# Portable tennis ball launcher

**Who needs it, and why**
- Clubs, coaches and keen players who order from our catalogue. They want to practise alone against varied shots, and to take the machine to court by car.

**What it must do**
- Throw at any set speed from 25 to 120 km/h, with topspin, backspin or sidespin.
- Aim by itself 20° to each side, and from level to 40° up.
- Hold 50 balls and throw one every 2 s.
- Weigh 13 kg complete, without balls.
- Run at no more than 25.2 V and 150 W rated, for an hour on one charge.
- Pack within 500 x 380 x 580 mm; the ball store may travel separately.
- Be towed by one person. The raised tow handle takes 150 N forward or backward, and the machine survives a 100 mm kerb.
- After "off", drives are dead within 0.1 s, and nine tenths of any stored launch energy is gone within 10 s.

**Where it works**
- Dry courts, indoors and out, with clay dust and felt fluff. No rain.

**What it must fit**
- Tennis balls of 65.4 to 68.6 mm and about 58 g.
- Our camera module, 78.3 wide, 42.7 high and 42.8 mm deep, at least 0.9 m above the court.
- Our 27 V, 2.2 A charger with its 5.5 x 2.1 mm plug.
- Our wristband remote, by Bluetooth and ultra-wideband radio.
- Lithium transport test UN 38.3.

**Business**
- 3,000 a year.
- Catalogue price about €1,300; factory cost €480 at most.
- We assemble and test in house, and have a small machine shop. Regional suppliers cover casting, forging, sheet work, plastics, rubber, extrusion, pressing, springs, electronics and finishing.

---

## What a shot costs

At 120 km/h, or 33.3 m/s, a 58 g ball carries ½ × 0.058 × 33.3² = 32 J. At 25 km/h it carries 1.4 J. The fast shot sets the launcher's speed. The slow one turns out to set its inertia.

## Three wheels round the ball

Compressed air could do it: 32 J over a 0.3 m barrel is 107 N, or 0.3 bar behind a 67 mm ball. But it gives no spin. Two wheels give spin in one plane only, so sidespin would need a third powered axis to roll the head. Three wheels, 120° apart, give topspin, backspin and sidespin by differences in speed.

The wheels are 80 mm across and leave a 45 mm nip, so each presses a 67 mm ball in by 11 mm. Contact starts at arccos(62.5 / 73.5) = 32°, so the tread must grip with a friction of tan 32° = 0.62 to draw the ball in from rest. That calls for a polyurethane tread with 24 cross grooves.

Together the wheels act as about 0.54 kg at the tread. For 33.3 m/s they must start at 33.3 × 0.598 / 0.54 = 37 m/s, or 8,800 rpm. A 560 KV outrunner idles at 10,600 rpm even on an empty pack's 19 V.

Slow shots decide the hub's material. At 7 m/s the wheels hold ½ × 0.54 × 7² = 13 J. Squeezing a stiff ball takes up to 6 J by estimate, and the ball leaves with 1.4 J. Aluminium rims and webs would bring the 0.54 kg down to about 0.31 and the energy to 7.6 J, which leaves nothing over. So the hubs are turned from steel. The tread is moulded round the rim and through its holes, then cut true. Each cup surrounds its motor, so the nip's load does not hang beyond the motor's end.

## Aim the head, not the machine

A turntable under everything would swing 13 kg and a full hopper. Aiming only the head and its yoke moves about 4.7 kg. Pan and tilt cross in the middle of a 266 mm sphere, and a fixed chute brings each ball to that crossing, so the feed hardly changes with aim.

Both axes use the same 20-tooth pinion and 100-tooth sector, module 1.5, which serves the cost aim. Tilt has a 1.5 N m planetary gearmotor and gives 7 N m. Even if all 3.4 kg of the head lay at its face, 100 mm ahead, it would need 3.4 × 9.81 × 0.1 = 3.3 N m. At the 14 N m peak a tooth carries 14 / 0.075 = 187 N, or 187 / (7 × 1.5 × 0.32) = 56 MPa at its root.

Pan has a 1 N m worm gearmotor and gives 4.7 N m at 72°/s. One launch wheel's spin, 0.33 N m s, answers that turn with 0.4 N m at most. That acts square to the pan axis, so the pan motor does not feel it, and at equal speeds the three cancel. The worm holds pan by itself. Tilt has no brake, so the unpowered head sinks onto its stop post.

The yoke is a closed frame with bearings below and above. Recoil is 32 J / 0.077 m = 420 N on average, and a yoke borne only from below would turn it into a bending moment on one tower. The legs are moulded in glass-filled nylon, with their bearing seats bored afterwards.

## One ball at a time

A plain funnel with a gate bridges and jams. A slow acetal rotor with five 73 mm pockets stirs the heap and carries balls to one drop hole. At 60°/s a pocket arrives every 72 / 60 = 1.2 s. A full hopper weighs 50 N. If all of it dragged at the pockets' radius with a friction of 0.5, the rotor would need 50 × 0.5 × 0.079 = 2.0 N m, and its worm gearmotor gives 3.5. The controller reads the motor's current and backs off a jam.

The hopper opens to 445 mm across its flats and holds about 19 litres. At 55 % filling that is 66 balls; I count on 60, as its rear corner stays open round the mast. Panels, wings and flaps are thin nylon mouldings that fold over the tray.

## A sheet frame inside a plastic skin

The shells could carry the bearings, but then large, thin mouldings would set the gear centres. A die-cast frame would be stiff, but at 3,000 a year its tools weigh on a €480 machine. So two plates and two uprights are cut and bent from 3 mm aluminium. Bends have an inner radius of one thickness, and spring pins set one plate over the other. The wheels' carrier and brackets are 4 mm steel, as they hold the nip.

The skin repays moulds: PC-ABS shells with 3 mm walls, drawn forward and backward from a raked seam, a glass-filled polypropylene base, and ABS for deck and tray. Gimbal pins are turned. The sectors are sintered, which gives teeth and window in one pressing.

## A mast that tows and carries the camera

The outer tube ends under the body's top, for packing. One moving stage would then put the camera at 0.76 m; two put it at 1.04 m. The three tubes are lens-shaped aluminium extrusions, so they cannot twist in each other. They slide on acetal.

A pull of 150 N at the handle bends the middle tube, 604 mm below, with 91 N m. Its section modulus is about 1,600 mm³, which gives 57 MPa; the top tube sees about 43.

The stub axles meet in a 4 mm steel bridge over the battery. A 16 mm aluminium bow behind the mast is for lifting.

## Pack, cables and stopping

Twelve 21700 cells give 21.6 V × 8 Ah = 173 Wh, or 1.15 h at 150 W. Everything at its limit draws 28.8 A, under the 30 A fuse.

Cables that cross the pan joint hang in one slack loop between two clips. The head's cables go on through a hollow trunnion.

The pack's button opens its output and drops a relay, which lays the head's supply on a 1 ohm resistor. The wheels then brake themselves and cannot feed the other drives.

That button sits only 44 mm above the court. A red stop button therefore stands out of the back at 350 mm, beside the mast. It opens the line that holds this relay and a second one, which feeds pan, tilt and feeder, so every drive stops though the pack stays on. After its release the controller waits for a new start.

## Building and servicing it

Wheel units are built and balanced on their brackets, then pinned to the carrier. Yoke and covers close round the head. The gimbal drops into the floor plate's tower; uprights, axles, top plate and chute follow, then shells and deck, road wheels, hopper and mast. The battery goes in last. The stop button is fixed in the rear shell beforehand, and its leads are pushed on from above before the deck closes. In use, the tray lifts off its drive and the battery slides out at a latch.

## Check against the brief

- **120 km/h:** wheel speed suffices; the tread's grip at speed is to be tested.
- **25 km/h:** to be tested with stiff balls. By estimate the wheels hold 13 J where such a shot takes about 7.4.
- **Spin:** all three kinds, by wheel speeds; to be tested.
- **Aim:** met, 25° each way and -5 to 45°.
- **50 balls, one every 2 s:** met, about 60 and 1.2 s.
- **13 kg:** missed. I estimate 13.6 kg before cables. Before release, 0.6 kg plus the cables' weight must come out, first from the walls of shells, base and head cover, at some cost in stiffness; whether they can give that much is still to be worked out. The floor plate and uprights must keep their thickness, as they carry the axles and a kerb leaves them under a tenth in hand. The model does not yet have this weight cut.
- **25.2 V, 150 W, one hour:** the voltage is met, as six full cells give 6 × 4.2 = 25.2 V. A new pack's nominal charge lasts 1.15 h at 150 W, but I have not shown that the mean draw stays within that. It must be summed before release, then measured at the fastest shots; the hour is also to be tested as the pack ages.
- **Packed size:** met, about 416 x 330 x 515 mm with the head level, and 449 long with it raised. The hopper must come off first, and folds only to about 140 mm high.
- **150 N at the handle:** met in the tubes, with 57 MPa against a yield of about 170 MPa for 6063-T6; handle, locks and clamps are to be tested, and so is towing by one person.
- **Kerb:** to be tested. I expect 1,350 to 1,850 N a wheel, and first yield near 2,000 N.
- **Stop:** to be tested. I estimate 30 ms for the drives, and a fifth of wheel speed, so 4 % of the energy, after 7 s. The stop button cuts every drive as the pack's does, and is to be tested with it. It is reached from behind, clear of the muzzle, but at a stoop, as the body ends at 477 mm.
- **Dust:** to be tested. Close gaps are the main protection, and the vents have no filter.
- **Balls:** met; pockets and chute clear the largest by over 4 mm.
- **Camera:** met, with 0.5 mm of play a side at the bay's mouth, at 1.04 m.
- **Charger:** met; the socket is 5.5 x 2.1 mm, and the pack's charging stage takes 27 V at 2.2 A.
- **Wristband:** both radios are fitted; range is to be tested.
- **UN 38.3:** to be tested.
- **€480:** not costed. Parts, assembly and the tools' share at 3,000 a year must be added up before release. Shared gears, bought gearmotors and the sheet frame serve it.

Two more faults stay open, and the model has neither cure yet. The hopper's wings are light, and 10 N at a free corner bends one by about 20 mm; they need a thicker plate or a ribbed edge that still folds. The pan and tilt encoder leads have the same plug, so each is tried at calibration; one of them must get a plug that does not fit the other's place.

design.py (build123d, millimetres) builds the pieces and their assembly, and ends with product, the parts list, where each made piece names the folder of its shop programs. Its other words: bodies: what moves as one, the first standing still; joins: how the copies of a body hold; joints: a tree, each at 0 in the pose drawn; couples: gears, screws, belts and cables; springs: their two ends; cables: drawn only; order: each copy with the way it comes from, and how far; show: about six seconds of the product at work; carries: the load of its use; yearly: how many are made in a year; spec: the ratings, loads, sizes and flows of such a product; drives: what moves each axis; tools: tool points with their payload. Part 1 of 5:

FILE: design.py
"""Lumistar tennis ball launcher. The origin lies on the floor under the head's centre; the head looks along -y."""

import functools
import math

from build123d import *


# Mouldings
WALL = 3  # shells, base and head cover
THIN = 2.5  # deck, tray, chute, handles
DRAFT = 1
SMALL, LARGE = 2.9, 4.2  # the two sizes of screws for plastics
SMALL_BOSS, LARGE_BOSS = 6.4, 8.6
FLUSH_HEAD, PIN_PLAY = 5.5, 0.05  # head of the small countersunk screw; a pin in its drilled hole
CLEAR_M3, CLEAR_M4 = 3.4, 4.5
CLINCH_M3, CLINCH_M4 = 4.2, 5.4  # holes for self-clinching nuts and standoffs

# Body. Rows: height, front y, radius of the front in plan, x of the front's corner, half width, fullness of the flank, back y
BODY = [(0, -81, 300, 80, 140, 1.25, 190), (36, -86, 280, 79, 144, 1.25, 192), (76, -91, 250, 73, 149, 1.35, 195),
        (130, -92, 250, 74, 155, 1.45, 199), (225, -92, 290, 75, 163, 1.5, 206), (330, -86, 210, 77, 165, 1.55, 214),
        (395, -80, 165, 78, 163, 1.72, 217), (440, -74, 138, 86, 158, 2, 218), (490, -67, 118, 94, 147, 2.35, 219)]
BACK_FULLNESS = 2.4
SEAM_Y, SEAM_RAKE = 56, 0.11  # the seam between the shells leans back
LIP_Z, LIP_Y, LIP_R = 225, -62, 137  # the cheeks are a cone round the head, blended into the flanks
CHEEK_SLOPE, CHEEK_BLEND, FAIRING = 0.22, 12, 11
BASE_Z, SHELL_TOP, DECK_TOP, DECK_CHAMFER = 10, 470, 477, 6
BASE_RIM = [(-110, 20), (62, 37), (120, 73), (260, 73)]  # y, z of the seam between base and shells
# The head's opening, from the top round to the bottom: outer edge of the bevel, its inner edge, free edge of the return
OPENING = [((0, -80, 398), (0, -66, 372), (0, -34, 363)), ((30, -78, 397), (28, -64, 371), (27, -34, 362)),
           ((64, -68, 390), (58, -57, 366), (53, -33, 355)), ((77, -63, 384), (69, -54, 362), (63, -32, 349)),
           ((84, -61, 371), (73, -53, 352), (69, -33, 342)), ((99, -58, 335), (82, -49, 327), (80, -37, 324)),
           ((103, -58, 325), (85, -48, 320), (84, -39, 318)), ((108, -58, 314), (92, -49, 314), (91, -41, 312)),
           ((127, -60, 281), (118, -52, 282), (117, -45, 281)), ((139, -62, 243), (130, -55, 243), (129, -48, 243)),
           ((139, -63, 205), (131, -56, 206), (130, -49, 206)), ((127, -66, 163), (120, -60, 164), (119, -53, 165)),
           ((99, -73, 124), (90, -66, 127), (89, -58, 128)), ((89, -76, 112), (74, -67, 116), (73, -59, 117)),
           ((83, -78, 102), (68, -69, 110), (67, -54, 111)), ((76, -80, 88), (64, -73, 100), (62, -42, 102)),
           ((71, -81, 80), (61, -75, 95), (58, -36, 98)), ((58, -84, 77), (50, -77, 93), (47, -39, 95)),
           ((28, -89, 74), (25, -81, 89), (24, -46, 91)), ((0, -90, 73), (0, -82, 88), (0, -48, 90))]
SILL_ROWS, SILL_SEAM = 7, (0.8, 1.2)  # along its lowest rows a seam line runs under the bevel's inner edge: width and depth
SKIRT_BEVEL = (30, 10)  # under this height the front shell's lower edge turns in to the base, by so many degrees
SEAM_TABS = (120, 260, 400)  # heights of the tabs that align the shells
TAIL_X, TAIL_Y, HORN_X = 106, 230, 56  # the tail between the wheels, and the two horns above it
HORN = [(125, 60), (TAIL_Y, 60), (TAIL_Y, 122, 10), (184, 180), (150, 180), (125, 150)]
VENT_X, VENT_Z, VENT_PITCH, VENT_SLOTS = 52, 280, 9, 8
STOP_AT, STOP_SEAT, STOP_PAD = (-50, 350), 216, (34, 28)  # the stop button's x and z, y of its flat seat on the rear shell, and the seat's outside and hollow
STOP_THREAD, STOP_DEPTH = (16, 7, 1), 28  # its diameter, length and pitch; the button's reach behind the seat
FEET = [(-58, -29), (58, -29)]
FOOT_D = 32
BASE_POSTS = [(x * s, y) for x, y in ((26, -44), (96, 48), (84, 184)) for s in (-1, 1)]

# Transport wheels
AXLE_Y, WHEEL_R, WHEEL_X, WHEEL_W = 204, 65, 110, 30
WELL_R = WHEEL_R + 6
AXLE_D, AXLE_HEX, AXLE_PILOT = 10, 14, 6.6  # a spanner holds the hexagon while the nut is tightened
AXLE_CLIP, CLIP_WASHER = 9.6, (10.5, 20, 2)  # groove for DIN 471 10 x 1, which goes on along the axle; ISO 7089 M10
BRIDGE_Z, BRIDGE_EYE = (72, 104), 14  # a steel bridge over the battery makes one beam of the two stub axles; its reach round them
RIM_R, TRIM_R, TRIM_WALL, CAP_R, CAP_SEAT_R, TREAD_NOTCHES = 58.5, 44, 1.8, 38, 15, 12
RIM_END, TYRE_KEYS, TYRE_KEY_D, TYRE_KEY_PCD = 3, 6, 6, 100  # the tyre hooks under the rim and is keyed through the wheel's face

# Frame
SHEET, PLATE = 3, 4  # frame and gimbal
FLOOR_Z, TOP_Z, FRAME_X = 33, 400, 100  # undersides of the two plates; outer face of their side tabs
UPRIGHT_Y, UPRIGHT_SCREWS, UPRIGHT_REACH = (112, 166), (123, 147), 162
FRAME_PIN, FRAME_PINS, FRAME_PIN_REACH = (3, 6), (117, 155), 170  # they set the top plate over the floor plate
REAR_SCREW_X, REAR_SCREW_PITCH = 79, 125
FRONT_SCREW_X, LOW_SCREW_Y, HIGH_SCREW_Y, FRONT_LUG = 45, -61, -51, (20, 8)  # the front shell's lugs: width, and reach past the screw
DECK_POSTS = [(x * s, y) for x, y in ((72, 36), (77, 142)) for s in (-1, 1)]
TOP_WAY = (-70, 106)  # hole for the cables above the top plate
MAIN_BOARD, MAIN_AT, MAIN_HOLES = (72, 104), (-70, 46), [(x, y) for x in (-31, 31) for y in (-47, 47)]
MAIN_PLUGS = {"battery": (-19.6, 17), "head supply": (28, 12), "brake": (22.9, -4), "feeder motor": (-17, -27), "tilt motor": (5, -27), "pan motor": (27, -27), "ball sensor": (-29, -11),
              "tray sensor": (-19, -11), "pan encoder": (-9, -11), "tilt encoder": (1, -11), "radio": (-20, -47), "head bus": (19, -47), "stop button": (-29, -27)}  # the first three lie flat and open at the board's edges
GH_PITCH, PH_PITCH = 1.25, 2  # JST GH plugs for the encoders, JST PH for the sensors and the stop button
RADIO_BOARD, RADIO_AT, RADIO_HOLES, RADIO_PLUG = (72, 42), (0, -45), [(-30, 16), (30, 16)], (-17, 16.5)  # over the top plate, with both aerials ahead of its edge
RESISTOR, RESISTOR_AT, RESISTOR_HOLES, RESISTOR_TAG = (29, 50, 16), (48, -20), [(-10.7, -19.85), (10.7, 19.85)], 34  # HS50, which brakes the launch wheels at a stop
CLAMP_D, CLAMP_W, CLAMP_T, CLAMP_SCREW = 8, 10, 1.2, 12  # a P-clip grips the yoke's cables at each end of their loop; from their middle to its screw
FLOOR_CLAMP, YOKE_CLAMP, YOKE_POST = (62, 58), (46, 15), (7.1, 10)  # x, y; radius, angle; the standoff that the second one hangs on
UPRIGHT_HOLDERS, UPRIGHT_BORE = [(141, y) for y in (135, 45, -45, -135)], 6  # for the cables that climb the left upright
BOARD_T, STANDOFF = 1.6, 10
GROMMETS = {"Top grommet": (20, 15, 3), "Yoke grommet": (20, 15, 4), "Head grommet": (10, 7, 4)}  # hole, bore, panel

# Head
HEAD_Z, HEAD_R = 218, 133
FACE_Y, FACE_R, BEVEL_R = -100, 86, 97
MOUTH_R, THROAT_R, THROAT_Y, BARREL_Y = 61, 43, -78, -22
NOZZLE_STUDS, NOZZLE_PCD = (30, 150, 270), 106  # the last one is its key
LIGHT_R, LIGHT_GAP = (68.5, 80.5), 18.5
POCKET = [(93, 62, 14), (110, 24, 9), (150, 24), (150, 125), (93, 125)]  # x, z of the four recesses
POCKET_FLOOR = -31
BROW_RAKE, CHIN_Y, CHIN_RAKE, CHIN_LAP = 0.14, 10, 0.38, 6  # edges of the sphere
COVER_SCREWS = [(89 * math.cos(math.radians(a)), 89 * math.sin(math.radians(a))) for a in (47, 121, 270)]
LIGHT_BOARD_Y, LIGHT_BOARD_R, LIGHT_SCREW, LIGHT_PLUG = -89, (65, 84), (9.5, 74), (68.5, 0)
CARRIER_R, CARRIER_BORE, EAR_X, EAR_R = 100, 94, 80, 21
LIGHT_WAY = (-60, 2)  # hole for the lights' leads and their plugs
LIGHT_PAD, LIGHT_PAD_ANGLES = (10, 9.5), (30, 150, 210, 330)  # bumpers between the light boards and the carrier
JUNCTION_BOARD, JUNCTION_R, JUNCTION_ANGLE, JUNCTION_HOLES = (46, 44), 75, 145, [(0, 17), (-7, -17)]
JUNCTION_PLUGS = {"supply": (-4, 0), "bus": (-16, -1.5), "left light": (-17, -17), "right light": (-17, -9.5),
                  "top wheel supply": (15.5, 10), "left wheel supply": (15.5, -10), "right wheel supply": (15.5, 0),
                  "top wheel bus": (-9, 17), "left wheel bus": (-17.5, 17), "right wheel bus": (-17, 9)}
HOLDER_R, HOLDER_ANGLES, HOLDER_EAR_Y = 93, (106, 78, 226), -58  # cable holders on the carrier's rim and on its left ear
HOLDER_BORE, HOLDER_EYE = 9, (8, 1.5)  # the eye's middle lies so far beside the stem, and its bore so far above the sheet

# Launch wheels: angle round the barrel, and the direction from the wheel to its bracket
LAUNCH = {"top wheel": (90, 0), "left wheel": (210, 300), "right wheel": (330, 240)}
NIP_Y, NIP_D, TREAD_D, TREAD_W = -32, 45, 80, 34  # a ball meets the wheels at 32 degrees, and each presses it in by 11 over 77 of travel
TREAD_STOCK, TREAD_GROOVES, TREAD_GROOVE = 0.6, 24, (2, 1)  # moulded on to be trued; the grooves' edges bite the felt, and they take up dust and damp
HUB_D, HUB_BORE, HUB_W, HUB_WEB = 70, 65, 30, (-13, -9)
BALANCE_HOLES, BALANCE_PCD = 12, 50  # each wheel is balanced on its motor to G6.3, by M3 set screws in these as it needs them
TREAD_LINING, TREAD_KEYS, TREAD_KEY_D, TREAD_KEY_ROWS = 2, 8, 6, (-4, 8)  # the tread encloses the rim and runs through its holes
BELL_D, BELL_SHAFT, BELL_PILOT, BELL_PCD, STATOR_PCD, MOTOR_FACE = 42, 8, 10, 20, 25, 23  # outrunner 3520
BRACKET_W, BRACKET_TAIL, BRACKET_FOOT, BRACKET_SCREWS = 36, 28, (42, 30), [(-13, 22.5), (13, 22.5)]  # the foot's width and length
BRACKET_PIN, BRACKET_PINS = (4, 8), [(-15, 13), (15, 13)]  # they set the nip, and take a shot's shear off the screws
DRIVER_BOARD, DRIVER_HOLES = (42, 62), [(12, -21), (-12, 22)]
DRIVER_PLUGS = {"supply": (15.5, 24.5), "motor": (0, 25.4), "bus": (-2.5, -26.4), "hall": (-13.5, -26.4)}

# Gimbal
PAN, TILT = (-25, 25), (-5, 45)
BEARING_BORE, BEARING_OD, BEARING_W = 15, 28, 7  # 6902
WIDE_BORE, WIDE_OD = 20, 32  # 6804, on the trunnion that the cables run through
WAY_BORE, WAY_PILOT, WAY_SHOULDER, WAY_L = 13.5, 16, 22.6, 17  # that trunnion; an XT30 plug passes its sleeve
PIN_FLANGE, PIN_FLANGE_T, PIN_PCD, PIN_SHOULDER, PIN_PILOT, PIN_BORE, PIN_FLAT = 36, 4, 27, 6, 13, 9, 6
TRUNNION_L, PAN_PIN_L = 28, 58
FLAT_PLAY = 0.1  # across a pin's flats in its sector; retaining compound fills it
PAN_JOURNAL = BEARING_BORE - 0.03  # the pan pins slide into their bearings by hand, and retaining compound sets the inner rings
CLIP_GROOVE, CLIP_W, CLIP_END = 14.3, 1.1, 3  # DIN 471 15 x 1
MAGNET_D, MAGNET_H = 6, 2.5  # magnetised across its diameter, for an MT6701
CUP_D, CUP_H, CUP_SPIGOT = 12, 4, 6  # an aluminium cup holds the magnet clear of the steel pin
ENCODER_GAP = 3  # from the magnet to the board, which leaves 1.25 to the chip
YOKE_Z, YOKE_Y, LEG_X, LEG_DEPTH = 142, (34, 82), 96, 11
LEG_SCREWS = [(y, z) for y in (45, 71) for z in (-123, 123)]
LEG = [(-22.5, -22.5, 21), (16, -22.5, 10), (40, -48, 15), (45, -72, 12), (61, -83, 6), (62, -104, 8), (34, -110, 5), (34, -133, 4), (81, -133, 4),
       (81, -84, 8), (93, -74, 15), (93, -44, 15), (81, -34, 10), (81, 133, 4), (34, 133, 4), (34, 110, 5), (63, 104, 8), (63, 68, 20), (24, 30, 10), (-22.5, 30, 14)]
LEG_RIBS = (-96, -30, 0, 42, 86)
YOKE_WAY, YOKE_HOLDERS = (0, 60), [(-46, 68), (46, 68)]  # the hole for the cables, and their holders on the lower plate
TOWER_H, TOWER_D, TOWER_HOLES = 34, 35, [(x, y) for x in (-20, 20) for y in (-20, 20)]
TOWER_DOWELS, TOWER_DOWEL = [(-21, 0), (21, 0)], (4, 2.6)  # with the gearbox's boss they set the gears' centres
MODULE, PINION_TEETH, SECTOR_TEETH, SECTOR_SPAN = 1.5, 20, 100, 19
GEAR_CENTRES = MODULE * (PINION_TEETH + SECTOR_TEETH) / 2
PINION_W, SECTOR_W, SECTOR_HUB = 7.5, 7, 4.5
SECTOR_HUB_D, SECTOR_ARM, BACKLASH = 21, 4, 0.12
STOP_R, STOP_POST = 40, (4.3, 8, 12)  # a post in each sector's window stops pan and tilt half a degree past their ranges, before any cover touches
TILT_CLOCK, PAN_CLOCK, MOTOR_RECESS = -99, 90, 4  # the pinions stand so that their set screws never pass the mesh
TILT_MOTOR_ANGLE, SECTOR_LEAD = -40, 19.8  # the motor lies behind and below the trunnion
TILT_MOTOR_AT = (GEAR_CENTRES * math.cos(math.radians(TILT_MOTOR_ANGLE)), GEAR_CENTRES * math.sin(math.radians(TILT_MOTOR_ANGLE)))
ENCODER_BOARD, ENCODER_HOLES, ENCODER_PLUG = (26, -8, 27), [(-8, 22), (8, 22)], (0, 12)
ENCODER_POST = EAR_X + TRUNNION_L + CUP_H + ENCODER_GAP - LEG_X
ENCODER_STANDOFF = HEAD_Z + YOKE_Z + PAN_PIN_L + CUP_H + ENCODER_GAP - TOP_Z

# Worm gearmotors of pan and feeder
WORM_BOX_L = 58  # gearbox length
WORM_BOX_W = 40  # gearbox width
WORM_BOX_H = 33  # gearbox height
WORM_END = 18  # from the shaft to the gearbox's far end
WORM_MOTOR = 31.5  # motor diameter
WORM_MOTOR_L = 52  # motor length
WORM_SHAFT = 8  # output shaft's diameter
WORM_OUT = 15  # shaft beyond the mounting face
WORM_FLAT = 7  # shaft across its flat
WORM_FLAT_L = 12  # length of the flat
WORM_BACK = 0  # shaft beyond the other side (0 = one shaft end)
WORM_BOSS = 13  # diameter of the bush round the shaft
WORM_BOSS_H = 1  # height of that bush
WORM_HX = 48  # fixing holes, along the gearbox
WORM_HY = 30  # fixing holes, across
WORM_SCREW = 4  # fixing thread, metric coarse
WORM_DEEP = 6  # depth of the thread

# Planetary gearmotor of the tilt axis
PLANET_D = 36  # gearbox diameter
PLANET_MOTOR = 35.8  # motor diameter
PLANET_GEAR = 39.5  # gearbox length, longer with each stage
PLANET_CAN = 57  # motor length behind it
PLANET_ENC = 0  # encoder's length behind the motor, without its plug; 0 without one
PLANET_SHAFT = 8  # shaft diameter
PLANET_FLAT = 7  # shaft thickness at the flat
PLANET_CUT = 15  # length of the flat
PLANET_E = 20  # shaft length from the front face
PLANET_BOSS = 22  # centring boss diameter
PLANET_BH = 2.5  # centring boss height
PLANET_PCD = 28  # bolt circle
PLANET_N = 4  # tapped holes
PLANET_MS = 3  # thread of the holes
PLANET_DEEP = 7  # depth of the holes

SHAFT_D, SHAFT_FLAT = WORM_SHAFT, WORM_FLAT - WORM_SHAFT / 2  # all three shafts: diameter, and the flat from the axis
WORM_HOLES = [(WORM_END - WORM_BOX_L / 2 + x * WORM_HX / 2, y * WORM_HY / 2) for x in (-1, 1) for y in (-1, 1)]

# Feeder
TRAY_Y, TRAY_Z = 77, 438  # its axis, and the underside of its floor
TRAY_R, TRAY_TOP, SKIRT_Z, TRAY_CREASE = 141, 83, 49, 76
TRAY_WALL = [(121.5, 0), (122, 19), (130.7, 28), (131.7, TRAY_TOP)]  # outside of the tub
TRAY_RIBS, TRAY_LUGS, LUG_D = 16, [(0, -92), (-90, 8), (90, 8)], 18
TRAY_MARK = [(3.5, -1), (14, -1), (11.5, 17), (3.8, 17)]  # x, z of the recess each side of the rib that marks the tray's front
POST_W, POST_X, POST_TOP = 50, 150, 108
POCKETS, POCKET_R, POCKET_D, DROP_D = 5, 79, 73, 77
ROTOR_R, ROTOR_TOP, ROTOR_HUB, ROTOR_HUB_TOP, ROTOR_SEAT = 126, 60, 27, 70, 28
ROTOR_RIB = 3  # on the hub, over the front ridge
FEED_SHAFT_D, FEED_JOURNAL, FEED_HEX, FEED_END = 20, 18, 14, 22
FEED_BUSH = (20, 12, 26, 1)  # in the deck: outside, length, flange and its thickness
FEED_SHAFT_Z, FEED_SET_SCREW = TOP_Z + SHEET + 0.5, 5.5
SEPARATOR_T, SEPARATOR_Z, SEPARATOR_ANGLE, SEPARATOR_SCREWS = 2.5, 73, 31, [(135, -6), (135, 6)]
SEPARATOR_Y, SEPARATOR_W, SEPARATOR_RIB = 71, 22, (204, 2.2, 7.3)
CHUTE_BORE, CHUTE_R, CHUTE_AT, CHUTE_SLOPE = 75, 110, (14, 106), 75  # its centre line: an arc from the head's centre, then straight
CHUTE_SWEEP = 0.4  # its mouth is swept back at the sides, clear of the wheels at full pan
CHUTE_SHUT, CHUTE_TOP, CHUTE_TAB, CHUTE_SCREWS = 396, 432, 50, [(139, 416), (166, 416)]
CHUTE_FIN, CHUTE_SEAM_SCREWS, CHUTE_SENSOR = 46, (12, 118), (47, 14, 40)  # along its straight
SENSOR_PITCH, SENSOR_POST, SENSOR_WINDOW = 20, 7, 7
INDEX_R, INDEX_ANGLE = POCKET_R - (POCKET_D + THIN) / 2, -54  # through deck and tray a sensor sees the foot of each pocket's wall go by
TRAY_SENSOR = (INDEX_R * math.cos(math.radians(INDEX_ANGLE)), INDEX_R * math.sin(math.radians(INDEX_ANGLE)))

# Hopper
HOPPER_Z, HOPPER_LEAN, PANEL_L, PANEL_CORNER = 545, 26.5, 203, 14
SIDE_OUT, WING_OUT, WING_ANGLE, WING_GAP = 132, 122, 30, 37  # lower edges from the tray's axis; half the gap between two wings
SIDE_T, WING_T = 3, 1.7  # the side panels; the flaps, and the wings at their free edges
WING_TAPER = 0.5  # degrees: a wing is twice as thick at its upper hinge
FOLD = {1: 3.7, -1: 5.9}  # hinge lines under the outer faces: the right-hand wing folds first, and the left-hand one lies on it
KNUCKLE_R, KNUCKLE_L, KNUCKLE_PLAY, HINGES = 2.7, 7.5, 0.3, (23, 187)  # three knuckles at each end of an edge, where drill and punch reach them
HINGE_PIN, FLAP_PIN, HINGE_PLAY, FLAP_PLAY = (2.5, 22), (1.5, 10), 0.1, 0.2  # light coiled pins, which yield to their holes; play in the knuckle that turns
PIVOT_PIN = (3, 50, 3)  # diameter, length, knurl
FLAP_X, FLAP_W, FLAP_L, FLAP_LUG, FLAP_KNUCKLE_R, FLAP_KNUCKLE_L, FLAP_MAGNETS = 34, 42, 177, 4, 2.4, 6, (-60, 0, 60)
FLAP_SHUT, FLAP_OPEN = 1.5, 92
PACK_FOLD, WING_FOLD, FLAP_FOLD, FLAP_BACK = {"right pack": 116.5, "left pack": 103.6}, 126.8, 152.9, 136  # where each meets its neighbour
CLASP_D, CLASP_H = 12, 1
PIVOT, PIVOT_R, ARM_T, ARM_L, ARM_SCREWS = (132, 537), 4.5, 9.5, 28, [(-9, 14), (9, 14)]

# Mast: heights are measured along it from where it leaves the carry handle
MAST_Y, MAST_Z, MAST_LEAN = 245.5, 445, 4.3
MAST_W, MAST_D, MAST_ARC, MAST_WALL, MAST_STEP = 43, 25, 46, 1.5, 2.8  # the top tube; each further one is a step larger all round
OUTER_TUBE, MIDDLE_TUBE, TOP_TUBE = (-371.1, -6), (-89, 279), (211, 549)
LOCK_AT, LOWER_TRAVEL, UPPER_TRAVEL = 7, 278, 283  # each lock lies so far above its tube's end
OVERTRAVEL = 1.5  # from where a stage locks to its stop
LOWER_LOCK, UPPER_LOCK = MIDDLE_TUBE[0] + LOCK_AT, TOP_TUBE[0] + LOCK_AT
NECK_PINS, SHOE_STUDS, SHOE_STUD_D, SHOE_PRESS = (528, 541), (16, 36), 4, 0.18  # the guide shoes' studs lie so far under a tube's mouth
SHOE_T, SHOE_FLANGE, SHOE_GAP, GLIDE_L, GLIDE_PLAY = 0.95, 1, 6, 4, 0.3  # the tubes run as extruded on acetal: two shoes in each mouth, a glide under each end; play a side
LOCK_BORE, LOCK_D, LOCK_OUT, LOCK_TRAVEL, DETENT_D = 7.8, 6, 5, 6.6, 4
LOCK_TIP, LOCK_CONE = 0.6, 120  # the pin's nose, which is greased; it rides back under a tube at a friction of up to 0.57
GLIDE_WALL, GLIDE_FLOOR, PLUG_PLAY, SPRING_D, SPRING_WIRE, SPRING_L = 2, 1.2, 0.2, 6, 0.6, 26
HANDLE_AT, NECK_L, HANDLE_FRONT, HANDLE_BACK = 563, 30, -25, 28
HANDLE = [(32, 0, 150), (66, 5, 8), (77, 17, 4), (73, 56, 7), (34, 67, 150)]  # half outline at the seam
HANDLE_FACE = [(32, 11, 150), (62, 18, 8), (71, 23, 4), (68, 54, 7), (34, 62, 150)]  # and at the front and back
BAY, BAY_AT, BAY_WALL, BEZEL = (78.3, 42.7, 42.8), 35, 12, 4
BAY_PLAY, BAY_STOPS = 0.5, (-24, 24)  # a side, at the mouth; two ribs that the module seats on
HANDLE_RECESS = (40, 64, 1)  # in the top, on the right: from x, to x, depth
HANDLE_SCREWS = [(-57, 36), (57, 36)]
CARRY = [(195, 380), (230, 397), (268, 407, 5), (268, 442, 4), (195, 443.5)]  # y, z
CARRY_X, CARRY_SCREWS = 70, (35, (409, 434.5), 231)  # x, heights, and y of the bosses' ends
GRIP_D, GRIP_ROOM, GRIP_BEND, GRIP_Z, GRIP_SOCKET = 16, (92, 32), 24, 422, 28  # a bow behind the mast: its rod, the room for a hand, and how deep its ends are set in
GRIP_SLOT = 0.8  # its sockets and screw holes are so much longer sideways, as the ends of a bent rod stray
MAST_FOOT = [(180, 70.4), (244, 71.2, 4), (244, 110, 6), (180, 113)]  # the mast stands on its floor, and the battery clears it by 0.8
MAST_FOOT_X, MAST_FOOT_SCREWS = 54, (40, (93,), 208)

# Battery
BATTERY_W, BATTERY_H, BATTERY_L, BATTERY_Y, BATTERY_Z, BATTERY_WALL, BATTERY_CAP = 140, 52, 102, 226, 44, 2.2, 12
LATCH_W, LATCH_ROOT, LATCH_SLIT, LATCH_BARB = 32, 178, 2, 1.5  # a tongue in the base, pressed down at its end to free the battery
CELLS, CELLS_AT = (131, 44, 72), -91  # twelve 21700 cells
BMS, BMS_X = (60, 42, 11), -8  # their management module, between the cap's button and sockets
BATTERY_GUIDE, PLUG_LEAD = (69.5, 136, 160), 0.8  # the floor plate centres the battery's nose: half width, its end, end of its ramp; the plugs' lead-in
PLUG_AT, PLUG_TAB_Y, PLUG_PITCH, PLUG_FLANGE = (-44, 53), 115, 25, (34, 16, 3.4)  # XT60E
BATTERY_PORTS = {"Power button": (-48, 12), "Charging socket": (30, 8), "USB socket": (50, 18)}  # x and thread
PORT_PITCH, PORT_THREAD_L, PORT_NUT_H = 0.75, 6, 2.5


def polar(radius, angle):
    return radius * math.cos(math.radians(angle)), radius * math.sin(math.radians(angle))


def bolt_circle(diameter, count, start=0):
    return [polar(diameter / 2, start + 360 * k / count) for k in range(count)]


def both_sides(half):
    """A closed outline from its right half."""
    return [*half, *[(-p[0], *p[1:]) for p in reversed(half)]]


def outline(corners):
    """A flat face through corners (x, y) or (x, y, radius)."""
    spots = [Vector(*c[:2]) for c in corners]
    runs = []
    for k, (spot, corner) in enumerate(zip(spots, corners)):
        radius = corner[2] if len(corner) > 2 else 0
        a, b = (spots[k - 1] - spot).normalized(), (spots[(k + 1) % len(spots)] - spot).normalized()
        half = math.radians(a.get_angle(b)) / 2
        leg = radius / math.tan(half)
        runs.append((spot + a * leg, spot + (a + b).normalized() * (radius / math.sin(half) - radius), spot + b * leg) if radius else (spot,))
    edges = []
    for before, run in zip([runs[-1], *runs], runs):
        edges.append(Edge.make_line(before[-1], run[0]))
        edges += [Edge.make_three_point_arc(*run)] if len(run) > 1 else []
    face = Face(Wire(edges))
    return face if face.normal_at().Z > 0 else -face


def shrunk(corners, by):
    """The corners of an outline that lies so far inside the given one."""
    spots = [Vector(*c[:2]) for c in corners]
    way = math.copysign(1, sum(a.cross(b).Z for a, b in zip(spots, spots[1:] + spots[:1])))
    out = []
    for k, (spot, corner) in enumerate(zip(spots, corners)):
        a, b = (spot - spots[k - 1]).normalized(), (spots[(k + 1) % len(spots)] - spot).normalized()
        inward = Vector(-(a + b).Y, (a + b).X) * (way / (1 + a.dot(b)))
        radius = max(corner[2] - by * math.copysign(1, way * a.cross(b).Z), 0.6) if len(corner) > 2 and corner[2] else 0
        out.append((spot.X + inward.X * by, spot.Y + inward.Y * by, radius))
    return out


def oblong(width, height, radius=0, x=0, y=0):
    return [(x + a * width / 2, y + b * height / 2, radius) for a, b in ((-1, -1), (1, -1), (1, 1), (-1, 1))]


def prism(plane, corners, height, taper=0, mode=Mode.ADD):
    """Extrudes an outline from the plane; with taper it narrows as it goes."""
    face = plane * outline(corners)
    return extrude(face if height > 0 else -face, abs(height), taper=taper, mode=mode)


def lofted(sections, mode=Mode.ADD):
    """A ruled solid through (plane, corners) pairs."""
    return loft([plane * outline(corners) for plane, corners in sections], ruled=True, mode=mode)


def revolved(corners, axis=Axis.Z, mode=Mode.ADD):
    """Revolves (radius, along) corners about Z or Y."""
    return revolve((Plane.XZ if axis == Axis.Z else Plane.XY) * outline(corners), axis, mode=mode)


def round_bar(plane, spots, diameter, depth, flare=0, mode=Mode.ADD):
    """Round bodies that start on the plane and run behind it, widening by flare degrees a side."""
    root = diameter / 2 + depth * math.tan(math.radians(flare))
    seats = [Plane(plane.from_local_coords((*spot, -depth)), plane.x_dir, plane.z_dir) for spot in spots]
    add([Solid.make_cone(root, diameter / 2, depth, seat) if flare else Solid.make_cylinder(root, depth, seat) for seat in seats], mode=mode)


def holes(plane, spots, diameter, depth, draft=0):
    round_bar(plane, spots, diameter, depth, -draft, Mode.SUBTRACT)


def bosses(plane, spots, diameter, depth, mode=Mode.ADD):
    round_bar(plane, spots, diameter, depth, DRAFT, mode)


def hexagon(plane, across, depth, mode=Mode.SUBTRACT):
    prism(plane, [polar(across / math.sqrt(3), 60 * k) for k in range(6)], -depth, mode=mode)


def pilots(plane, spots, screw, depth):
    holes(plane, spots, round(0.82 * screw, 1), depth, 0.55)


def plane_x(x, way=1):
    """The plane across X, with (way * y, z) as its coordinates; it faces way along X."""
    return Plane((x, 0, 0), (0, way, 0), (way, 0, 0))


def plane_y(y, way=-1):
    """The plane across Y, with (-way * x, z) as its coordinates; it faces way along Y."""
    return Plane((0, y, 0), (-way, 0, 0), (0, way, 0))


def plane_z(z, way=1):
    """The plane across Z, with (way * x, y) as its coordinates; it faces way along Z."""
    return Plane((0, 0, z), (way, 0, 0), (0, 0, way))


def flange(axis, way, face, thickness, corners, hole_list=(), window=None):
    """Bends a flange from a sheet that lies on z = 0, with an inner radius of one thickness. Its outside lies at face on the axis and looks way along it.
    corners: (place along the bend, z[, radius]) from one end of the bend to the other; hole_list: (place, z, diameter)."""
    plane = plane_x(face, way) if axis == "x" else plane_y(face, way)
    flip, up = way if axis == "x" else -way, corners[0][1] > 0
    level, start, end = 2 * thickness if up else -thickness, corners[0][0] * flip, corners[-1][0] * flip
    with BuildSketch(Plane(plane.from_local_coords((min(start, end), level, -2 * thickness)), -plane.z_dir, plane.x_dir)) as bend:
        Circle(2 * thickness)
        Circle(thickness, mode=Mode.SUBTRACT)
        Rectangle(2 * thickness, 2 * thickness, align=(Align.MAX, Align.MAX if up else Align.MIN), mode=Mode.INTERSECT)
    extrude(bend.sketch, abs(end - start), dir=plane.x_dir)
    prism(plane, [(start, level), *[(c[0] * flip, *c[1:]) for c in corners], (end, level)], -thickness)
    for place, z, diameter in hole_list:
        holes(plane, [(place * flip, z)], diameter, thickness)
    if window:
        prism(plane, [(c[0] * flip, *c[1:]) for c in window], -thickness, mode=Mode.SUBTRACT)


def spline(poles):
    spans = len(poles) - 3
    return Edge.make_bspline(poles, [0, 0, 0, *range(spans + 1), spans, spans, spans], 3)


def tooth(teeth, angle, backlash):
    """The edges of one involute tooth that points along angle, from root to root."""
    pitch = MODULE * teeth / 2
    base, root, tip = pitch * math.cos(math.radians(20)), pitch - 1.25 * MODULE, pitch + MODULE
    involute = lambda r: math.degrees(math.tan(math.acos(min(base / r, 1))) - math.acos(min(base / r, 1)))
    half = lambda r: 90 / teeth - math.degrees(backlash / 2 / pitch) + involute(pitch) - involute(r)
    low = max(base, root)
    radii = [low + (tip - low) * k / 5 for k in range(6)]
    rise, fall = ([polar(r, angle + side * half(r)) for r in radii] for side in (-1, 1))
    flank = lambda points: Edge.make_spline([Vector(*p) for p in points]) if base > root else Edge.make_three_point_arc(points[0], points[2], points[-1])  # a large gear's is an arc within 0.01
    edges = [flank(rise), Edge.make_three_point_arc(rise[-1], polar(tip, angle), fall[-1]), flank(fall[::-1])]
    if base > root:
        edges = [Edge.make_line(polar(root, angle - half(low)), rise[0]), *edges, Edge.make_line(fall[0], polar(root, angle + half(low)))]
    return edges


def toothed(teeth, angles, backlash, closing=()):
    """A face with teeth at the angles; closing: the corners that shut a sector."""
    runs = [tooth(teeth, a, backlash) for a in angles]
    edges = []
    for run, after in zip(runs, runs[1:] + runs[:1]):
        way = [run[-1] @ 1, *(closing if run is runs[-1] else ()), after[0] @ 0]
        edges += [*run, *[Edge.make_line(a, b) for a, b in zip(way, way[1:])]]
    return Face(Wire(edges))


# The body's skin


def body_row(z):
    """BODY at any height, on smooth curves through its rows."""
    k = max(i for i in range(len(BODY) - 1) if i == 0 or BODY[i][0] <= z)
    a, b, before, after = BODY[k], BODY[k + 1], BODY[max(k - 1, 0)], BODY[min(k + 2, len(BODY) - 1)]
    h = b[0] - a[0]
    t = (z - a[0]) / h
    rates = [((b[i] - before[i]) / (b[0] - before[0]), (after[i] - a[i]) / (after[0] - a[0])) for i in range(1, len(a))]
    return [(1 + 2 * t) * (1 - t) ** 2 * p + t * t * (3 - 2 * t) * q + h * t * (1 - t) * ((1 - t) * m - t * n) for p, q, (m, n) in zip(a[1:], b[1:], rates)]


def seam_y(z):
    return SEAM_Y + SEAM_RAKE * z


@functools.cache
def raw_plan(z, front):
    """Spline poles of the skin at height z, from the middle of the front or back to the right seam."""
    nose, radius, corner, half, full, back = body_row(z)
    seam = seam_y(z)
    if not front:
        turns = [math.radians(a) for a in (90, 84, 72, 58, 45, 32, 19, 8, 0)]
        return [(half * math.cos(t) ** (2 / BACK_FULLNESS) * (t < 1.57), seam + (back - seam) * math.sin(t) ** (2 / BACK_FULLNESS)) for t in turns]

    def face(x):
        return nose + x * x / (2 * radius)

    def flank(y):
        ahead = max(seam - y, 0)
        plain = half - (half - corner) * (ahead / (seam - face(corner))) ** full
        reach = (LIP_R + CHEEK_SLOPE * (y - LIP_Y)) ** 2 - (z - LIP_Z) ** 2
        cheek = math.copysign(math.sqrt(abs(reach)), reach)
        swell = max(cheek - plain, 0) + max(CHEEK_BLEND - abs(plain - cheek), 0) ** 2 / (4 * CHEEK_BLEND)
        fade = min(ahead / 80, 1)
        return min(plain + swell * fade * fade * (3 - 2 * fade), half - 0.03 * ahead)

    x = 100
    for halving in range(16):  # the corner where face and flank meet
        x += math.copysign(25 / 2**halving, flank(face(x)) - x)
    stations = [face(x) + 9 + (seam - face(x) - 9) * k / 7 for k in range(8)]
    return [*[(v, face(v)) for v in (0, 0.3 * x, 0.6 * x, x - 11, x)], *[(flank(y), y) for y in stations]]


def quarter_plan(z, front):
    """The same, faired over the height."""
    weights = {-2: 1, -1: 4, 0: 6, 1: 4, 2: 1}
    plans = [raw_plan(z + FAIRING * k, front) for k in weights]
    return [tuple(sum(w * pole[i] for w, pole in zip(weights.values(), poles)) / 16 for i in (0, 1)) for poles in zip(*plans)]


def half_plan(z, front, inset=0, past=0):
    """Poles from seam to seam, inset under the skin; past: how far they run over the seam."""
    here, above, below = (quarter_plan(z + step, front) for step in (0, 4, -4))
    way, poles = 1 if front else -1, []
    for k, (x, y) in enumerate(here):
        last = k + 1 == len(here)
        sides = [(here[k - 1] if k else (-here[1][0], here[1][1]), (x, y)), ((x, y), (x, y + way) if last else here[k + 1])]
        first, second = (Vector(b[1] - a[1], a[0] - b[0]).normalized() * way for a, b in sides)
        normal = second if last else (first + second).normalized()
        lean = normal.dot(Vector(*above[k]) - Vector(*below[k])) / 8
        poles.append(Vector(x, y + way * past * last, z) - normal * (inset * math.hypot(1, lean) / normal.dot(second)))
    return [Vector(-p.X, p.Y, z) for p in poles[:0:-1]] + poles


def whole_plan(z, inset=0, shape_at=None):
    lift = Vector(0, 0, z - (shape_at or z))
    return Wire([spline([p + lift for p in half_plan(shape_at or z, front, inset)[:: 1 if front else -1]]) for front in (True, False)])


@functools.cache
def half_body(front, inset=0):
    """The solid skin before or behind the seam. With an inset it is a room, and runs 1 over the seam."""
    low, high, count = BASE_Z - inset, DECK_TOP + inset, 28
    plans = [half_plan(low + (high - low) * k / (count - 1), front, inset, inset > 0) for k in range(count)]
    return Solid.make_loft([Wire([spline(poles), Edge.make_line(poles[-1], poles[0])]) for poles in plans])


@functools.cache
def funnel(wall=0):
    """What the head's opening takes from the skin; with a wall, what it takes from the room."""
    outer, inner, edge = ([Vector(row[k]) for row in OPENING] for k in range(3))
    across = lambda k: (inner[k + 1] - inner[k - 1] if 0 < k < len(inner) - 1 else Vector(1 if k == 0 else -1, 0, 0))
    away = [Vector(-across(k).Z, 0, across(k).X).normalized() for k in range(len(inner))]
    far = [a + (a - b).normalized() * 14 for a, b in zip(outer, inner)]
    behind = Vector(0, 1, 0)
    rings = [[p + n * (0.5 * wall) + behind * (0.9 * wall) for p, n in zip(far, away)],
             [p + n * (1.05 * wall) + behind * (0.55 * wall) for p, n in zip(inner, away)]]
    if wall:
        rings += [[p + n * wall for p, n in zip(edge, away)], [p - n * 4 + behind * 0.5 for p, n in zip(edge, away)]]
    else:
        rings += [[p + (p - q).normalized() * 4 for p, q in zip(edge, inner)]]
    flat = lambda ring, y, size: [Vector(p.X * size, y, LIP_Z + (p.Z - LIP_Z) * size) for p in ring]
    rings = [flat(rings[0], -125 - wall, 1.03), *rings, flat(rings[-1], -10 - 5 * wall, 0.9 - 0.1 * wall)]
    return Solid.make_loft([Wire([half, half.mirror(Plane.YZ)]) for half in map(opening_ring, rings)], ruled=True)


def trim_to_shell():
    """Cuts a skin down to the height between the base's rim and the deck."""
    prism(plane_x(-200), [*BASE_RIM, (BASE_RIM[-1][0], SHELL_TOP), (BASE_RIM[0][0], SHELL_TOP)], 400, mode=Mode.INTERSECT)


def wheel_wells(inset):
    radius = WELL_R + inset
    corners = [(AXLE_Y - radius - 1.5, -5), (300, -5), (300, WHEEL_R + radius + 2), (AXLE_Y - radius + 1, WHEEL_R + radius - 1, WELL_R - 8 + inset)]
    prism(plane_x(TAIL_X - 3 - inset), corners, 80, mode=Mode.SUBTRACT)
    prism(plane_x(inset + 3 - TAIL_X), corners, -80, mode=Mode.SUBTRACT)


@functools.cache
def rear_skin(inset=0):
    with BuildPart() as skin:
        add(half_body(False, inset))
        wheel_wells(inset)
        with BuildPart() as horns:
            for side in (-1, 1):
                with BuildPart():
                    prism(plane_x(-120), shrunk(HORN, inset), 240)
                    plan = [(HORN_X - 1.5 + inset, 120), (TAIL_X + 1.5 - inset, 120), (TAIL_X - 0.5 - inset, 240), (HORN_X + 0.5 + inset, 240)]
                    prism(Plane.XY, [(side * x, y) for x, y in plan], 200, mode=Mode.INTERSECT)
    return skin.part


@functools.cache
def base_skin(inset=0):
    top = BASE_RIM[-1][1] + 3 + inset
    with BuildPart() as skin:
        add(Solid.make_loft([whole_plan(BASE_Z + inset, 6 + 0.5 * inset), whole_plan(BASE_Z + 6 + 0.5 * inset, 1.5 + 1.1 * inset),
                             whole_plan(FLOOR_Z + 3, 0.6 + inset), whole_plan(top, 0.6 + inset)], ruled=True))
        wheel_wells(inset)
        tail = lambda grow: both_sides([(TAIL_X + grow, 120), (TAIL_X + grow - 1.8, TAIL_Y + grow, 5 + grow)])
        lofted([(plane_z(BASE_Z + inset), tail(-0.2 - inset)), (plane_z(top), tail(1 - inset))])
    return skin.part


def mast_section(step, play=0):
    """The lens-shaped section of a mast tube: 0 is the top tube, 2 the outer one."""
    grow = step * MAST_STEP + play
    with BuildSketch() as section:
        Rectangle(MAST_W + 2 * grow, 2 * MAST_D)
        for side in (-1, 1):
            with Locations((0, side * (MAST_ARC - MAST_D / 2))):
                Circle(MAST_ARC + grow, mode=Mode.INTERSECT)
        fillet(section.vertices(), max(1.5 + grow, 0.4))
    return section.sketch.face()


MAST = Plane(Pos(0, MAST_Y, MAST_Z) * Rot(-MAST_LEAN, 0, 0))
REAR_SCREWS = [(x, z) for x in (-REAR_SCREW_X, REAR_SCREW_X) for z in (HEAD_Z, HEAD_Z + REAR_SCREW_PITCH)]
CLAMP_SCREWS = [(x, z, y) for x, heights, y in (CARRY_SCREWS, MAST_FOOT_SCREWS) for z in heights]
FRONT_LUGS = [(LOW_SCREW_Y, FLOOR_Z, -1), (HIGH_SCREW_Y, TOP_Z + SHEET, 1)]  # the screw's y, the face that the lug lies on, and the side that the screw comes from


def front_screws(y):
    return both_sides([(FRONT_SCREW_X, y)])


def opening_ring(ring):
    """The right half of a line round the opening."""
    level = lambda end, neighbour: Vector(neighbour.X / 3, end.Y, end.Z)
    return spline([ring[0], level(*ring[:2]), *ring[1:-1], level(*ring[:-3:-1]), ring[-1]])

def sill_seam():
    """A groove that is drawn out forward. At its ends it rises out of the bevel."""
    (width, depth), rows = SILL_SEAM, [[Vector(spot) for spot in row[:2]] for row in OPENING]
    rings = []
    for under, back in ((0.6, -6), (0.8, depth), (0.8 + width, depth), (1 + width, -6)):
        sunk = [back if k >= len(rows) - SILL_ROWS else min(back, 0) - 2 for k in range(len(rows))]
        rings.append(opening_ring([inner + (outer - inner).normalized() * under + Vector(0, y, 0) for (outer, inner), y in zip(rows, sunk)]).trim(0.66, 1))
    sides = [Face.make_surface_from_curves(a, b) for a, b in zip(rings, rings[1:] + rings[:1])]
    sides += [side.mirror(Plane.YZ) for side in sides]
    end = Face.make_surface_from_curves(*[Edge.make_line(rings[a] @ 0, rings[b] @ 0) for a, b in ((0, 1), (3, 2))])
    return Solid(Shell([*sides, end, end.mirror(Plane.YZ)])).fix()


def skirt_bevel():
    top, angle = SKIRT_BEVEL
    with BuildPart() as bevel:
        prism(plane_z(BASE_RIM[0][1]), oblong(400, 300, y=-100), top + 2 - BASE_RIM[0][1])
        add(Solid.make_loft([whole_plan(z, (top - z) * math.tan(math.radians(angle))) for z in (BASE_RIM[0][1] - 1, top + 3)], ruled=True), mode=Mode.SUBTRACT)
    return bevel.part


def make_front_shell(drilled=True):
    width, reach = FRONT_LUG
    details = [sill_seam(), skirt_bevel()]
    with BuildPart() as room:
        add(half_body(True, WALL))
        add(funnel(WALL), mode=Mode.SUBTRACT)
        for y, z, way in FRONT_LUGS:
            for x, _ in front_screws(y):
                prism(plane_y(y - 3 * reach, 1), oblong(width, WALL + 0.35, x=x, y=z + way * WALL / 2), 4 * reach, 0.51, Mode.SUBTRACT)
    with BuildPart() as shell:
        add(half_body(True))
        add(funnel(), mode=Mode.SUBTRACT)
        add(room.part, mode=Mode.SUBTRACT)
        trim_to_shell()
        add(details, mode=Mode.SUBTRACT)
        for y, z, way in FRONT_LUGS if drilled else ():
            holes(plane_z(z + way * (WALL + 1), way), front_screws(y), CLEAR_M4, WALL + 2)
    return shell.part


def seam_ribs(stations, mode):
    """Ribs that run on over the seam as tongues. stations: how far behind the seam, and how far they reach into the wall."""
    for z in SEAM_TABS:
        x, y = body_row(z)[3] - WALL, seam_y(z)
        for side in (-1, 1):
            sections = [(back, 4 + 0.02 * back + reach, reach) for back, reach in stations]
            lofted([(plane_y(y + back), oblong(width, 1.6 + 0.02 * back, x=side * (x + reach - width / 2), y=z)) for back, width, reach in sections], mode)


def make_rear_shell():
    with BuildPart() as room:
        add(rear_skin(WALL))
        bosses(plane_y(UPRIGHT_Y[1]), REAR_SCREWS, 13.4, 50, Mode.SUBTRACT)
        seam_ribs([(0.3, 2), (58, 2)], Mode.SUBTRACT)
    with BuildPart() as fittings:
        for z in (MAST_FOOT[-2][1] - 2, MAST_FOOT_SCREWS[1][0] - 8, CARRY[-1][1] - 2.5, CARRY[2][1] + 6):  # saddles that the mast lies against
            prism(plane_y(body_row(z)[-1] - 2.6, 1), oblong(46, 2.2, y=z), 18, 0.6)
        extrude(MAST.offset(OUTER_TUBE[0] - 10) * mast_section(2), 400, mode=Mode.SUBTRACT)
        for x, z, y in CLAMP_SCREWS:
            bosses(plane_y(y, 1), [(-x, z), (x, z)], LARGE_BOSS + 1.6, y - body_row(z)[-1] + 5.5)
        seam_ribs([(-6, -1.5), (0.5, -0.6)], Mode.ADD)
    with BuildPart() as openings:
        round_bar(plane_y(UPRIGHT_Y[1] + WALL), REAR_SCREWS, 8.6, 50, DRAFT)
        round_bar(plane_y(UPRIGHT_Y[1]), REAR_SCREWS, CLEAR_M4, WALL)
        round_bar(plane_y(STOP_SEAT - WALL, 1), flipped([STOP_AT]), STOP_PAD[1], 20, DRAFT)
        round_bar(plane_y(STOP_SEAT, 1), flipped([STOP_AT]), STOP_THREAD[0] + 0.3, WALL)
        for x, z, y in CLAMP_SCREWS:
            round_bar(plane_y(y, 1), [(-x, z), (x, z)], round(0.82 * LARGE, 1), 13, -0.55)
        with BuildSketch(plane_y(TAIL_Y, 1)):
            with Locations((-VENT_X, VENT_Z), (VENT_X, VENT_Z)), GridLocations(0, VENT_PITCH, 1, VENT_SLOTS):
                SlotOverall(30, 4.6)
        extrude(amount=-32, taper=DRAFT)
    with BuildPart() as shell:
        add(rear_skin())
        bosses(plane_y(STOP_SEAT, 1), flipped([STOP_AT]), STOP_PAD[0], 14)
        add(room.part, mode=Mode.SUBTRACT)
        trim_to_shell()
        add(fittings.part)
        add(openings.part, mode=Mode.SUBTRACT)
    return shell.part


def base_notches(grow=0, mode=Mode.SUBTRACT):
    """For the battery, its latch and the axles."""
    sill = BATTERY_Z - BATTERY_H / 2
    prism(plane_y(TAIL_Y + 5), both_sides([(BATTERY_W / 2 + 1 + grow, sill - 1 - grow, 2), (BATTERY_W / 2 + 2.2 + grow, 90)]), 12, mode=mode)
    prism(plane_y(TAIL_Y + 5), oblong(LATCH_W + LATCH_SLIT, 6, y=sill - LATCH_BARB + 2 - grow), 12, mode=mode)  # the barb passes 1 over the tongue's end
    for side in (-1, 1):
        slit = oblong(LATCH_SLIT + 2 * grow, TAIL_Y + 5 - LATCH_ROOT + 2 * grow, 0.9, side * (LATCH_W + LATCH_SLIT) / 2, (TAIL_Y + 5 + LATCH_ROOT) / 2)
        prism(plane_z(BASE_Z), slit, sill - BASE_Z, -DRAFT, mode)
    notch = [(AXLE_Y + side * (half + grow), z, r) for side, half, z, r in ((-1, 8.6, WHEEL_R - 9 - grow, 8), (1, 8.6, WHEEL_R - 9 - grow, 8), (1, 9.2, 90, 0), (-1, 9.2, 90, 0))]
    prism(plane_x(-120), notch, 240, mode=mode)


def make_base():
    floor = BASE_Z + WALL
    sill = BATTERY_Z - BATTERY_H / 2
    with BuildPart() as room:
        add(base_skin(WALL))
        bosses(plane_z(floor + 8), FEET, LARGE_BOSS, 9, Mode.SUBTRACT)
        for side in (-1, 1):  # the battery's rails and guides
            prism(plane_z(floor - 1), oblong(2.2, 96, x=side * 50, y=176), sill - floor + 2, DRAFT, Mode.SUBTRACT)
            prism(plane_z(floor - 1), oblong(2.4, 96, x=side * (BATTERY_W / 2 + 1.5), y=176), 18, DRAFT, Mode.SUBTRACT)
        prism(plane_z(floor - 1), oblong(LATCH_W - 1, 2.2, y=BATTERY_Y - BATTERY_CAP + 1.3), sill - floor + 0.9, DRAFT, Mode.SUBTRACT)  # the latch's hook
        for y in (-15, 20, 121):  # stiffening ribs
            prism(plane_z(floor - 1), oblong(300, 2, y=y), 4, DRAFT, Mode.SUBTRACT)
        add(Pos(0, BATTERY_Y, BATTERY_Z) * battery_skin())
    with BuildPart() as base:
        add(base_skin())
        prism(plane_x(-200), [*BASE_RIM, (BASE_RIM[-1][0], 0), (BASE_RIM[0][0], 0)], 400, mode=Mode.INTERSECT)
        add(room.part, mode=Mode.SUBTRACT)
        bosses(plane_z(FLOOR_Z), BASE_POSTS, 13, FLOOR_Z - BASE_Z - 1)
        holes(plane_z(BASE_Z, -1), BASE_POSTS, 9.2, FLOOR_Z - BASE_Z - WALL, DRAFT)
        holes(plane_z(FLOOR_Z), BASE_POSTS, CLEAR_M4, WALL)
        pilots(plane_z(floor + 8), FEET, LARGE, 12)
        base_notches()
    return base.part


DECK_WELL = [(123.2, TRAY_Z), (123.6, TRAY_Z + 17), (132.6, TRAY_Z + 26), (133, DECK_TOP + 1)]
BUSH_SEAT = TRAY_Z - FEED_BUSH[1] + FEED_BUSH[3]


def deck_well(wall=0):
    """Section of the well in the deck, about the tray's axis; with a wall, its outside."""
    (r0, z0), (r1, z1), (r2, z2), (r3, z3) = DECK_WELL
    return [(0, z0 - wall), (r0 + wall, z0 - wall, 1 + wall), (r1 + wall, z1 - 0.4 * wall), (r2 + wall, z2 - 0.4 * wall), (r3 + wall, z3 - wall), (0, z3 - wall)]


@functools.cache
def deck_rim(inset=0):
    """The chamfered rim that crowns the shells; with an inset, the hollow under it."""
    return Solid.make_loft([whole_plan(SHELL_TOP - 0.2 * inset, 1.2 * inset, SHELL_TOP), whole_plan(DECK_TOP - inset, DECK_CHAMFER + 0.4 * inset, SHELL_TOP)], ruled=True)


def make_deck():
    axis, under = Pos(0, TRAY_Y), TRAY_Z - THIN
    on_tray = lambda spots: [(x, y + TRAY_Y) for x, y in spots]
    sensor = on_tray([(TRAY_SENSOR[0], TRAY_SENSOR[1] + side * SENSOR_PITCH / 2) for side in (-1, 1)])
    with BuildPart() as deck:
        add(deck_rim())
        add(deck_rim(THIN), mode=Mode.SUBTRACT)
        add(axis * Solid.revolve(Plane.XZ * outline(deck_well(THIN)), 360, Axis.Z))
        add(axis * Solid.revolve(Plane.XZ * outline(deck_well()), 360, Axis.Z), mode=Mode.SUBTRACT)
        bosses(plane_z(TOP_Z + SHEET, -1), DECK_POSTS, 13, under + 1 - TOP_Z - SHEET)
        holes(plane_z(TRAY_Z), DECK_POSTS, 9.6, TRAY_Z - TOP_Z - 2 * SHEET, DRAFT)
        holes(plane_z(TOP_Z + 2 * SHEET), DECK_POSTS, CLEAR_M4, SHEET)
        bosses(plane_z(under - SENSOR_POST, -1), [(-x, y) for x, y in sensor], SMALL_BOSS, SENSOR_POST + 1)
        pilots(plane_z(under - SENSOR_POST, -1), [(-x, y) for x, y in sensor], SMALL, SENSOR_POST + 0.8)
        bosses(plane_z(BUSH_SEAT, -1), [(0, TRAY_Y)], FEED_BUSH[0] + 4.4, under + 1 - BUSH_SEAT)
        holes(plane_z(TRAY_Z), [(0, TRAY_Y)], FEED_BUSH[0] - 0.04, TRAY_Z - BUSH_SEAT)
        for spots, diameter in ((TRAY_LUGS, LUG_D + 0.6), ([(0, POCKET_R)], DROP_D + 2), ([TRAY_SENSOR], SENSOR_WINDOW)):
            holes(plane_z(TRAY_Z), on_tray(spots), diameter, THIN, DRAFT)
    return deck.part


def clamp_skin(profile, half_width, inset=0):
    with BuildPart() as skin:
        corners = shrunk(profile, inset)
        prism(plane_x(-100), [(y - 2 * inset * (p[0] == profile[0][0]), z, r) for (y, z, r), p in zip(corners, profile)], 200)
        back = max(p[0] for p in profile) + 0.5
        prism(Plane.XY, both_sides([(half_width + 1.5 - inset, 170), (half_width - 0.3 - inset, back - inset, 16 - inset)]), 500, mode=Mode.INTERSECT)
    return skin.part


def mast_notch(step, play, start, end):
    """Room for a tube, open to the front."""
    half = MAST_W / 2 + step * MAST_STEP + play
    extrude(MAST.offset(start) * mast_section(step, play), end - start, mode=Mode.SUBTRACT)
    prism(MAST.offset(start), both_sides([(half + 0.8, -45), (half + 0.05, 4)]), end - start, mode=Mode.SUBTRACT)


def clamp_spots(screws):
    return both_sides([(screws[0], z) for z in screws[1]])


def mast_clamp(profile, half_width, screws):
    """A half shell that presses the outer tube on the rear shell's saddles."""
    spots, y = clamp_spots(screws), screws[2]
    with BuildPart() as room:
        add(clamp_skin(profile, half_width, THIN))
        bosses(plane_y(y), spots, 13.2, 50, Mode.SUBTRACT)
    with BuildPart() as clamp:
        add(clamp_skin(profile, half_width))
        add(room.part, mode=Mode.SUBTRACT)
        add(half_body(False, -0.4), mode=Mode.SUBTRACT)
        round_bar(plane_y(y + THIN), spots, 8.8, 50, DRAFT, Mode.SUBTRACT)
        holes(plane_y(y), spots, CLEAR_M4, THIN)
    return clamp.part


MAST_SEAT = OUTER_TUBE[1] + SHOE_FLANGE
GRIP_Y, GRIP_ENDS, GRIP_THREAD = CARRY[2][0] - GRIP_SOCKET, both_sides([((GRIP_ROOM[0] + GRIP_D) / 2, GRIP_Z)]), 10


def make_carry_handle():
    with BuildPart() as sockets:
        bosses(plane_y(GRIP_Y - THIN), GRIP_ENDS, GRIP_D + 4, GRIP_SOCKET + THIN)
        for x, z in GRIP_ENDS:
            lofted([(plane_y(y), oblong(thick, 60, x=x, y=z)) for y, thick in ((GRIP_Y, 1.3), (GRIP_Y + GRIP_SOCKET, 1.9))])
        add(clamp_skin(CARRY, CARRY_X, 1), mode=Mode.INTERSECT)
    with BuildPart() as handle:
        add(mast_clamp(CARRY, CARRY_X, CARRY_SCREWS))
        with BuildPart():  # a ledge over the outer tube's end, which holds the mast down
            prism(MAST.offset(MAST_SEAT), both_sides([(CARRY_SCREWS[0] - 5.2, 2), (CARRY_SCREWS[0] - 4.8, 30)]), 4)
            add(clamp_skin(CARRY, CARRY_X, 1), mode=Mode.INTERSECT)
        add(sockets.part)
        with BuildSketch(plane_y(GRIP_Y + GRIP_SOCKET + 1)), Locations(GRIP_ENDS):
            SlotCenterToCenter(GRIP_SLOT, GRIP_D + 0.72)  # a socket's mouth; it narrows to 0.2 over the rod
        extrude(amount=GRIP_SOCKET + 1, taper=0.51, mode=Mode.SUBTRACT)
        with BuildSketch(plane_y(GRIP_Y)), Locations(GRIP_ENDS):
            SlotCenterToCenter(GRIP_SLOT, CLEAR_M4)
        extrude(amount=THIN, mode=Mode.SUBTRACT)
        mast_notch(2, 0, -80, MAST_SEAT)
        mast_notch(1, 0.8, MAST_SEAT, 20)
    return handle.part


def make_carry_grip():
    """Its ends lie on y = 0."""
    x, reach = GRIP_ENDS[0][0], GRIP_SOCKET + GRIP_ROOM[1] + GRIP_D / 2
    with BuildPart() as grip:
        with BuildLine() as middle:
            FilletPolyline((-x, 0), (-x, reach), (x, reach), (x, 0), radius=GRIP_BEND)
        with BuildSketch(Plane.XZ), Locations((-x, 0)):
            Circle(GRIP_D / 2)
        sweep(path=middle.line)
        holes(plane_y(0), [(-x, 0), (x, 0)], 4, GRIP_THREAD)  # M4
        holes(plane_y(0), [(-x, 0), (x, 0)], 3.3, GRIP_THREAD + 2)
    return grip.part


def make_mast_foot():
    with BuildPart() as foot:
        add(mast_clamp(MAST_FOOT, MAST_FOOT_X, MAST_FOOT_SCREWS))
        mast_notch(2, 0, OUTER_TUBE[0] + 10, OUTER_TUBE[0] + 60)
    return foot.part


# Frame


SIDE_TAB_SCREWS = [(y, UPRIGHT_REACH) for y in UPRIGHT_SCREWS]
SIDE_TAB_HOLES = [*[(y, reach, CLEAR_M4) for y, reach in SIDE_TAB_SCREWS], *[(y, FRAME_PIN_REACH, FRAME_PIN[0]) for y in FRAME_PINS]]
PAN_MOTOR_HOLES = [(-x, GEAR_CENTRES + y) for x, y in WORM_HOLES]
FEED_MOTOR_HOLES = [(x, TRAY_Y + y) for x, y in WORM_HOLES]
MAIN_POSTS, RADIO_POSTS, RESISTOR_SCREWS = ([(at[0] + x, at[1] + y) for x, y in spots] for at, spots in ((MAIN_AT, MAIN_HOLES), (RADIO_AT, RADIO_HOLES), (RESISTOR_AT, RESISTOR_HOLES)))
FLOOR_CLAMP_SCREW = (FLOOR_CLAMP[0], FLOOR_CLAMP[1] - CLAMP_SCREW)
YOKE_CLAMP_SCREW = tuple(Vector(YOKE_CLAMP[0], CLAMP_SCREW).rotate(Axis.Z, YOKE_CLAMP[1]))[:2]


def make_floor_plate():
    edge, front, end, arm, tab = FRAME_X - 2 * SHEET, LOW_SCREW_Y - FRONT_LUG[1], AXLE_Y + 16, BATTERY_W / 2 + 4, PLUG_TAB_Y - 2 * SHEET
    x, z = PLUG_AT[0], PLUG_AT[1] - FLOOR_Z
    guide, guided, ramp = BATTERY_GUIDE
    side = [(60, front, 4), (110, -4, 10), (110, 102, 4), (edge, 102, 3), (edge, end), (arm, end, 4), (arm, ramp, 20), (guide, guided, 20)]
    with BuildPart() as plate:
        prism(Plane.XY, [*side, (guide, 120, 3), (x + 27, 120, 3), (x + 27, tab, 3), (-guide, tab, 3), *[(-p[0], *p[1:]) for p in reversed(side)]], SHEET)
        top = plane_z(SHEET)
        holes(top, [(0, 0)], 22, SHEET)
        holes(top, [(0, GEAR_CENTRES)], WORM_BOSS + 0.1, SHEET)
        holes(top, TOWER_DOWELS, TOWER_DOWEL[0], SHEET)
        holes(top, PAN_MOTOR_HOLES, CLEAR_M4, SHEET)
        holes(top, [*TOWER_HOLES, *BASE_POSTS, *front_screws(LOW_SCREW_Y), (0, STOP_R), FLOOR_CLAMP_SCREW], CLINCH_M4, SHEET)
        holes(top, MAIN_POSTS + RESISTOR_SCREWS, CLINCH_M3, SHEET)
        for way in (-1, 1):
            seats = [*[(y, HEAD_Z - reach - FLOOR_Z, d) for y, reach, d in SIDE_TAB_HOLES], (AXLE_Y, WHEEL_R - FLOOR_Z, AXLE_D + 0.1)]
            flange("x", way, way * FRAME_X, SHEET, [(UPRIGHT_Y[0] - 2, 34, 6), (end, 47, 10)], seats)
        flange("y", 1, PLUG_TAB_Y, SHEET, [(x - 20, z + 11, 4), (x + 20, z + 11, 4)], [(x + s * PLUG_PITCH / 2, z, CLEAR_M3) for s in (-1, 1)], oblong(15, 9, 1.5, x, z))
    return plate.part
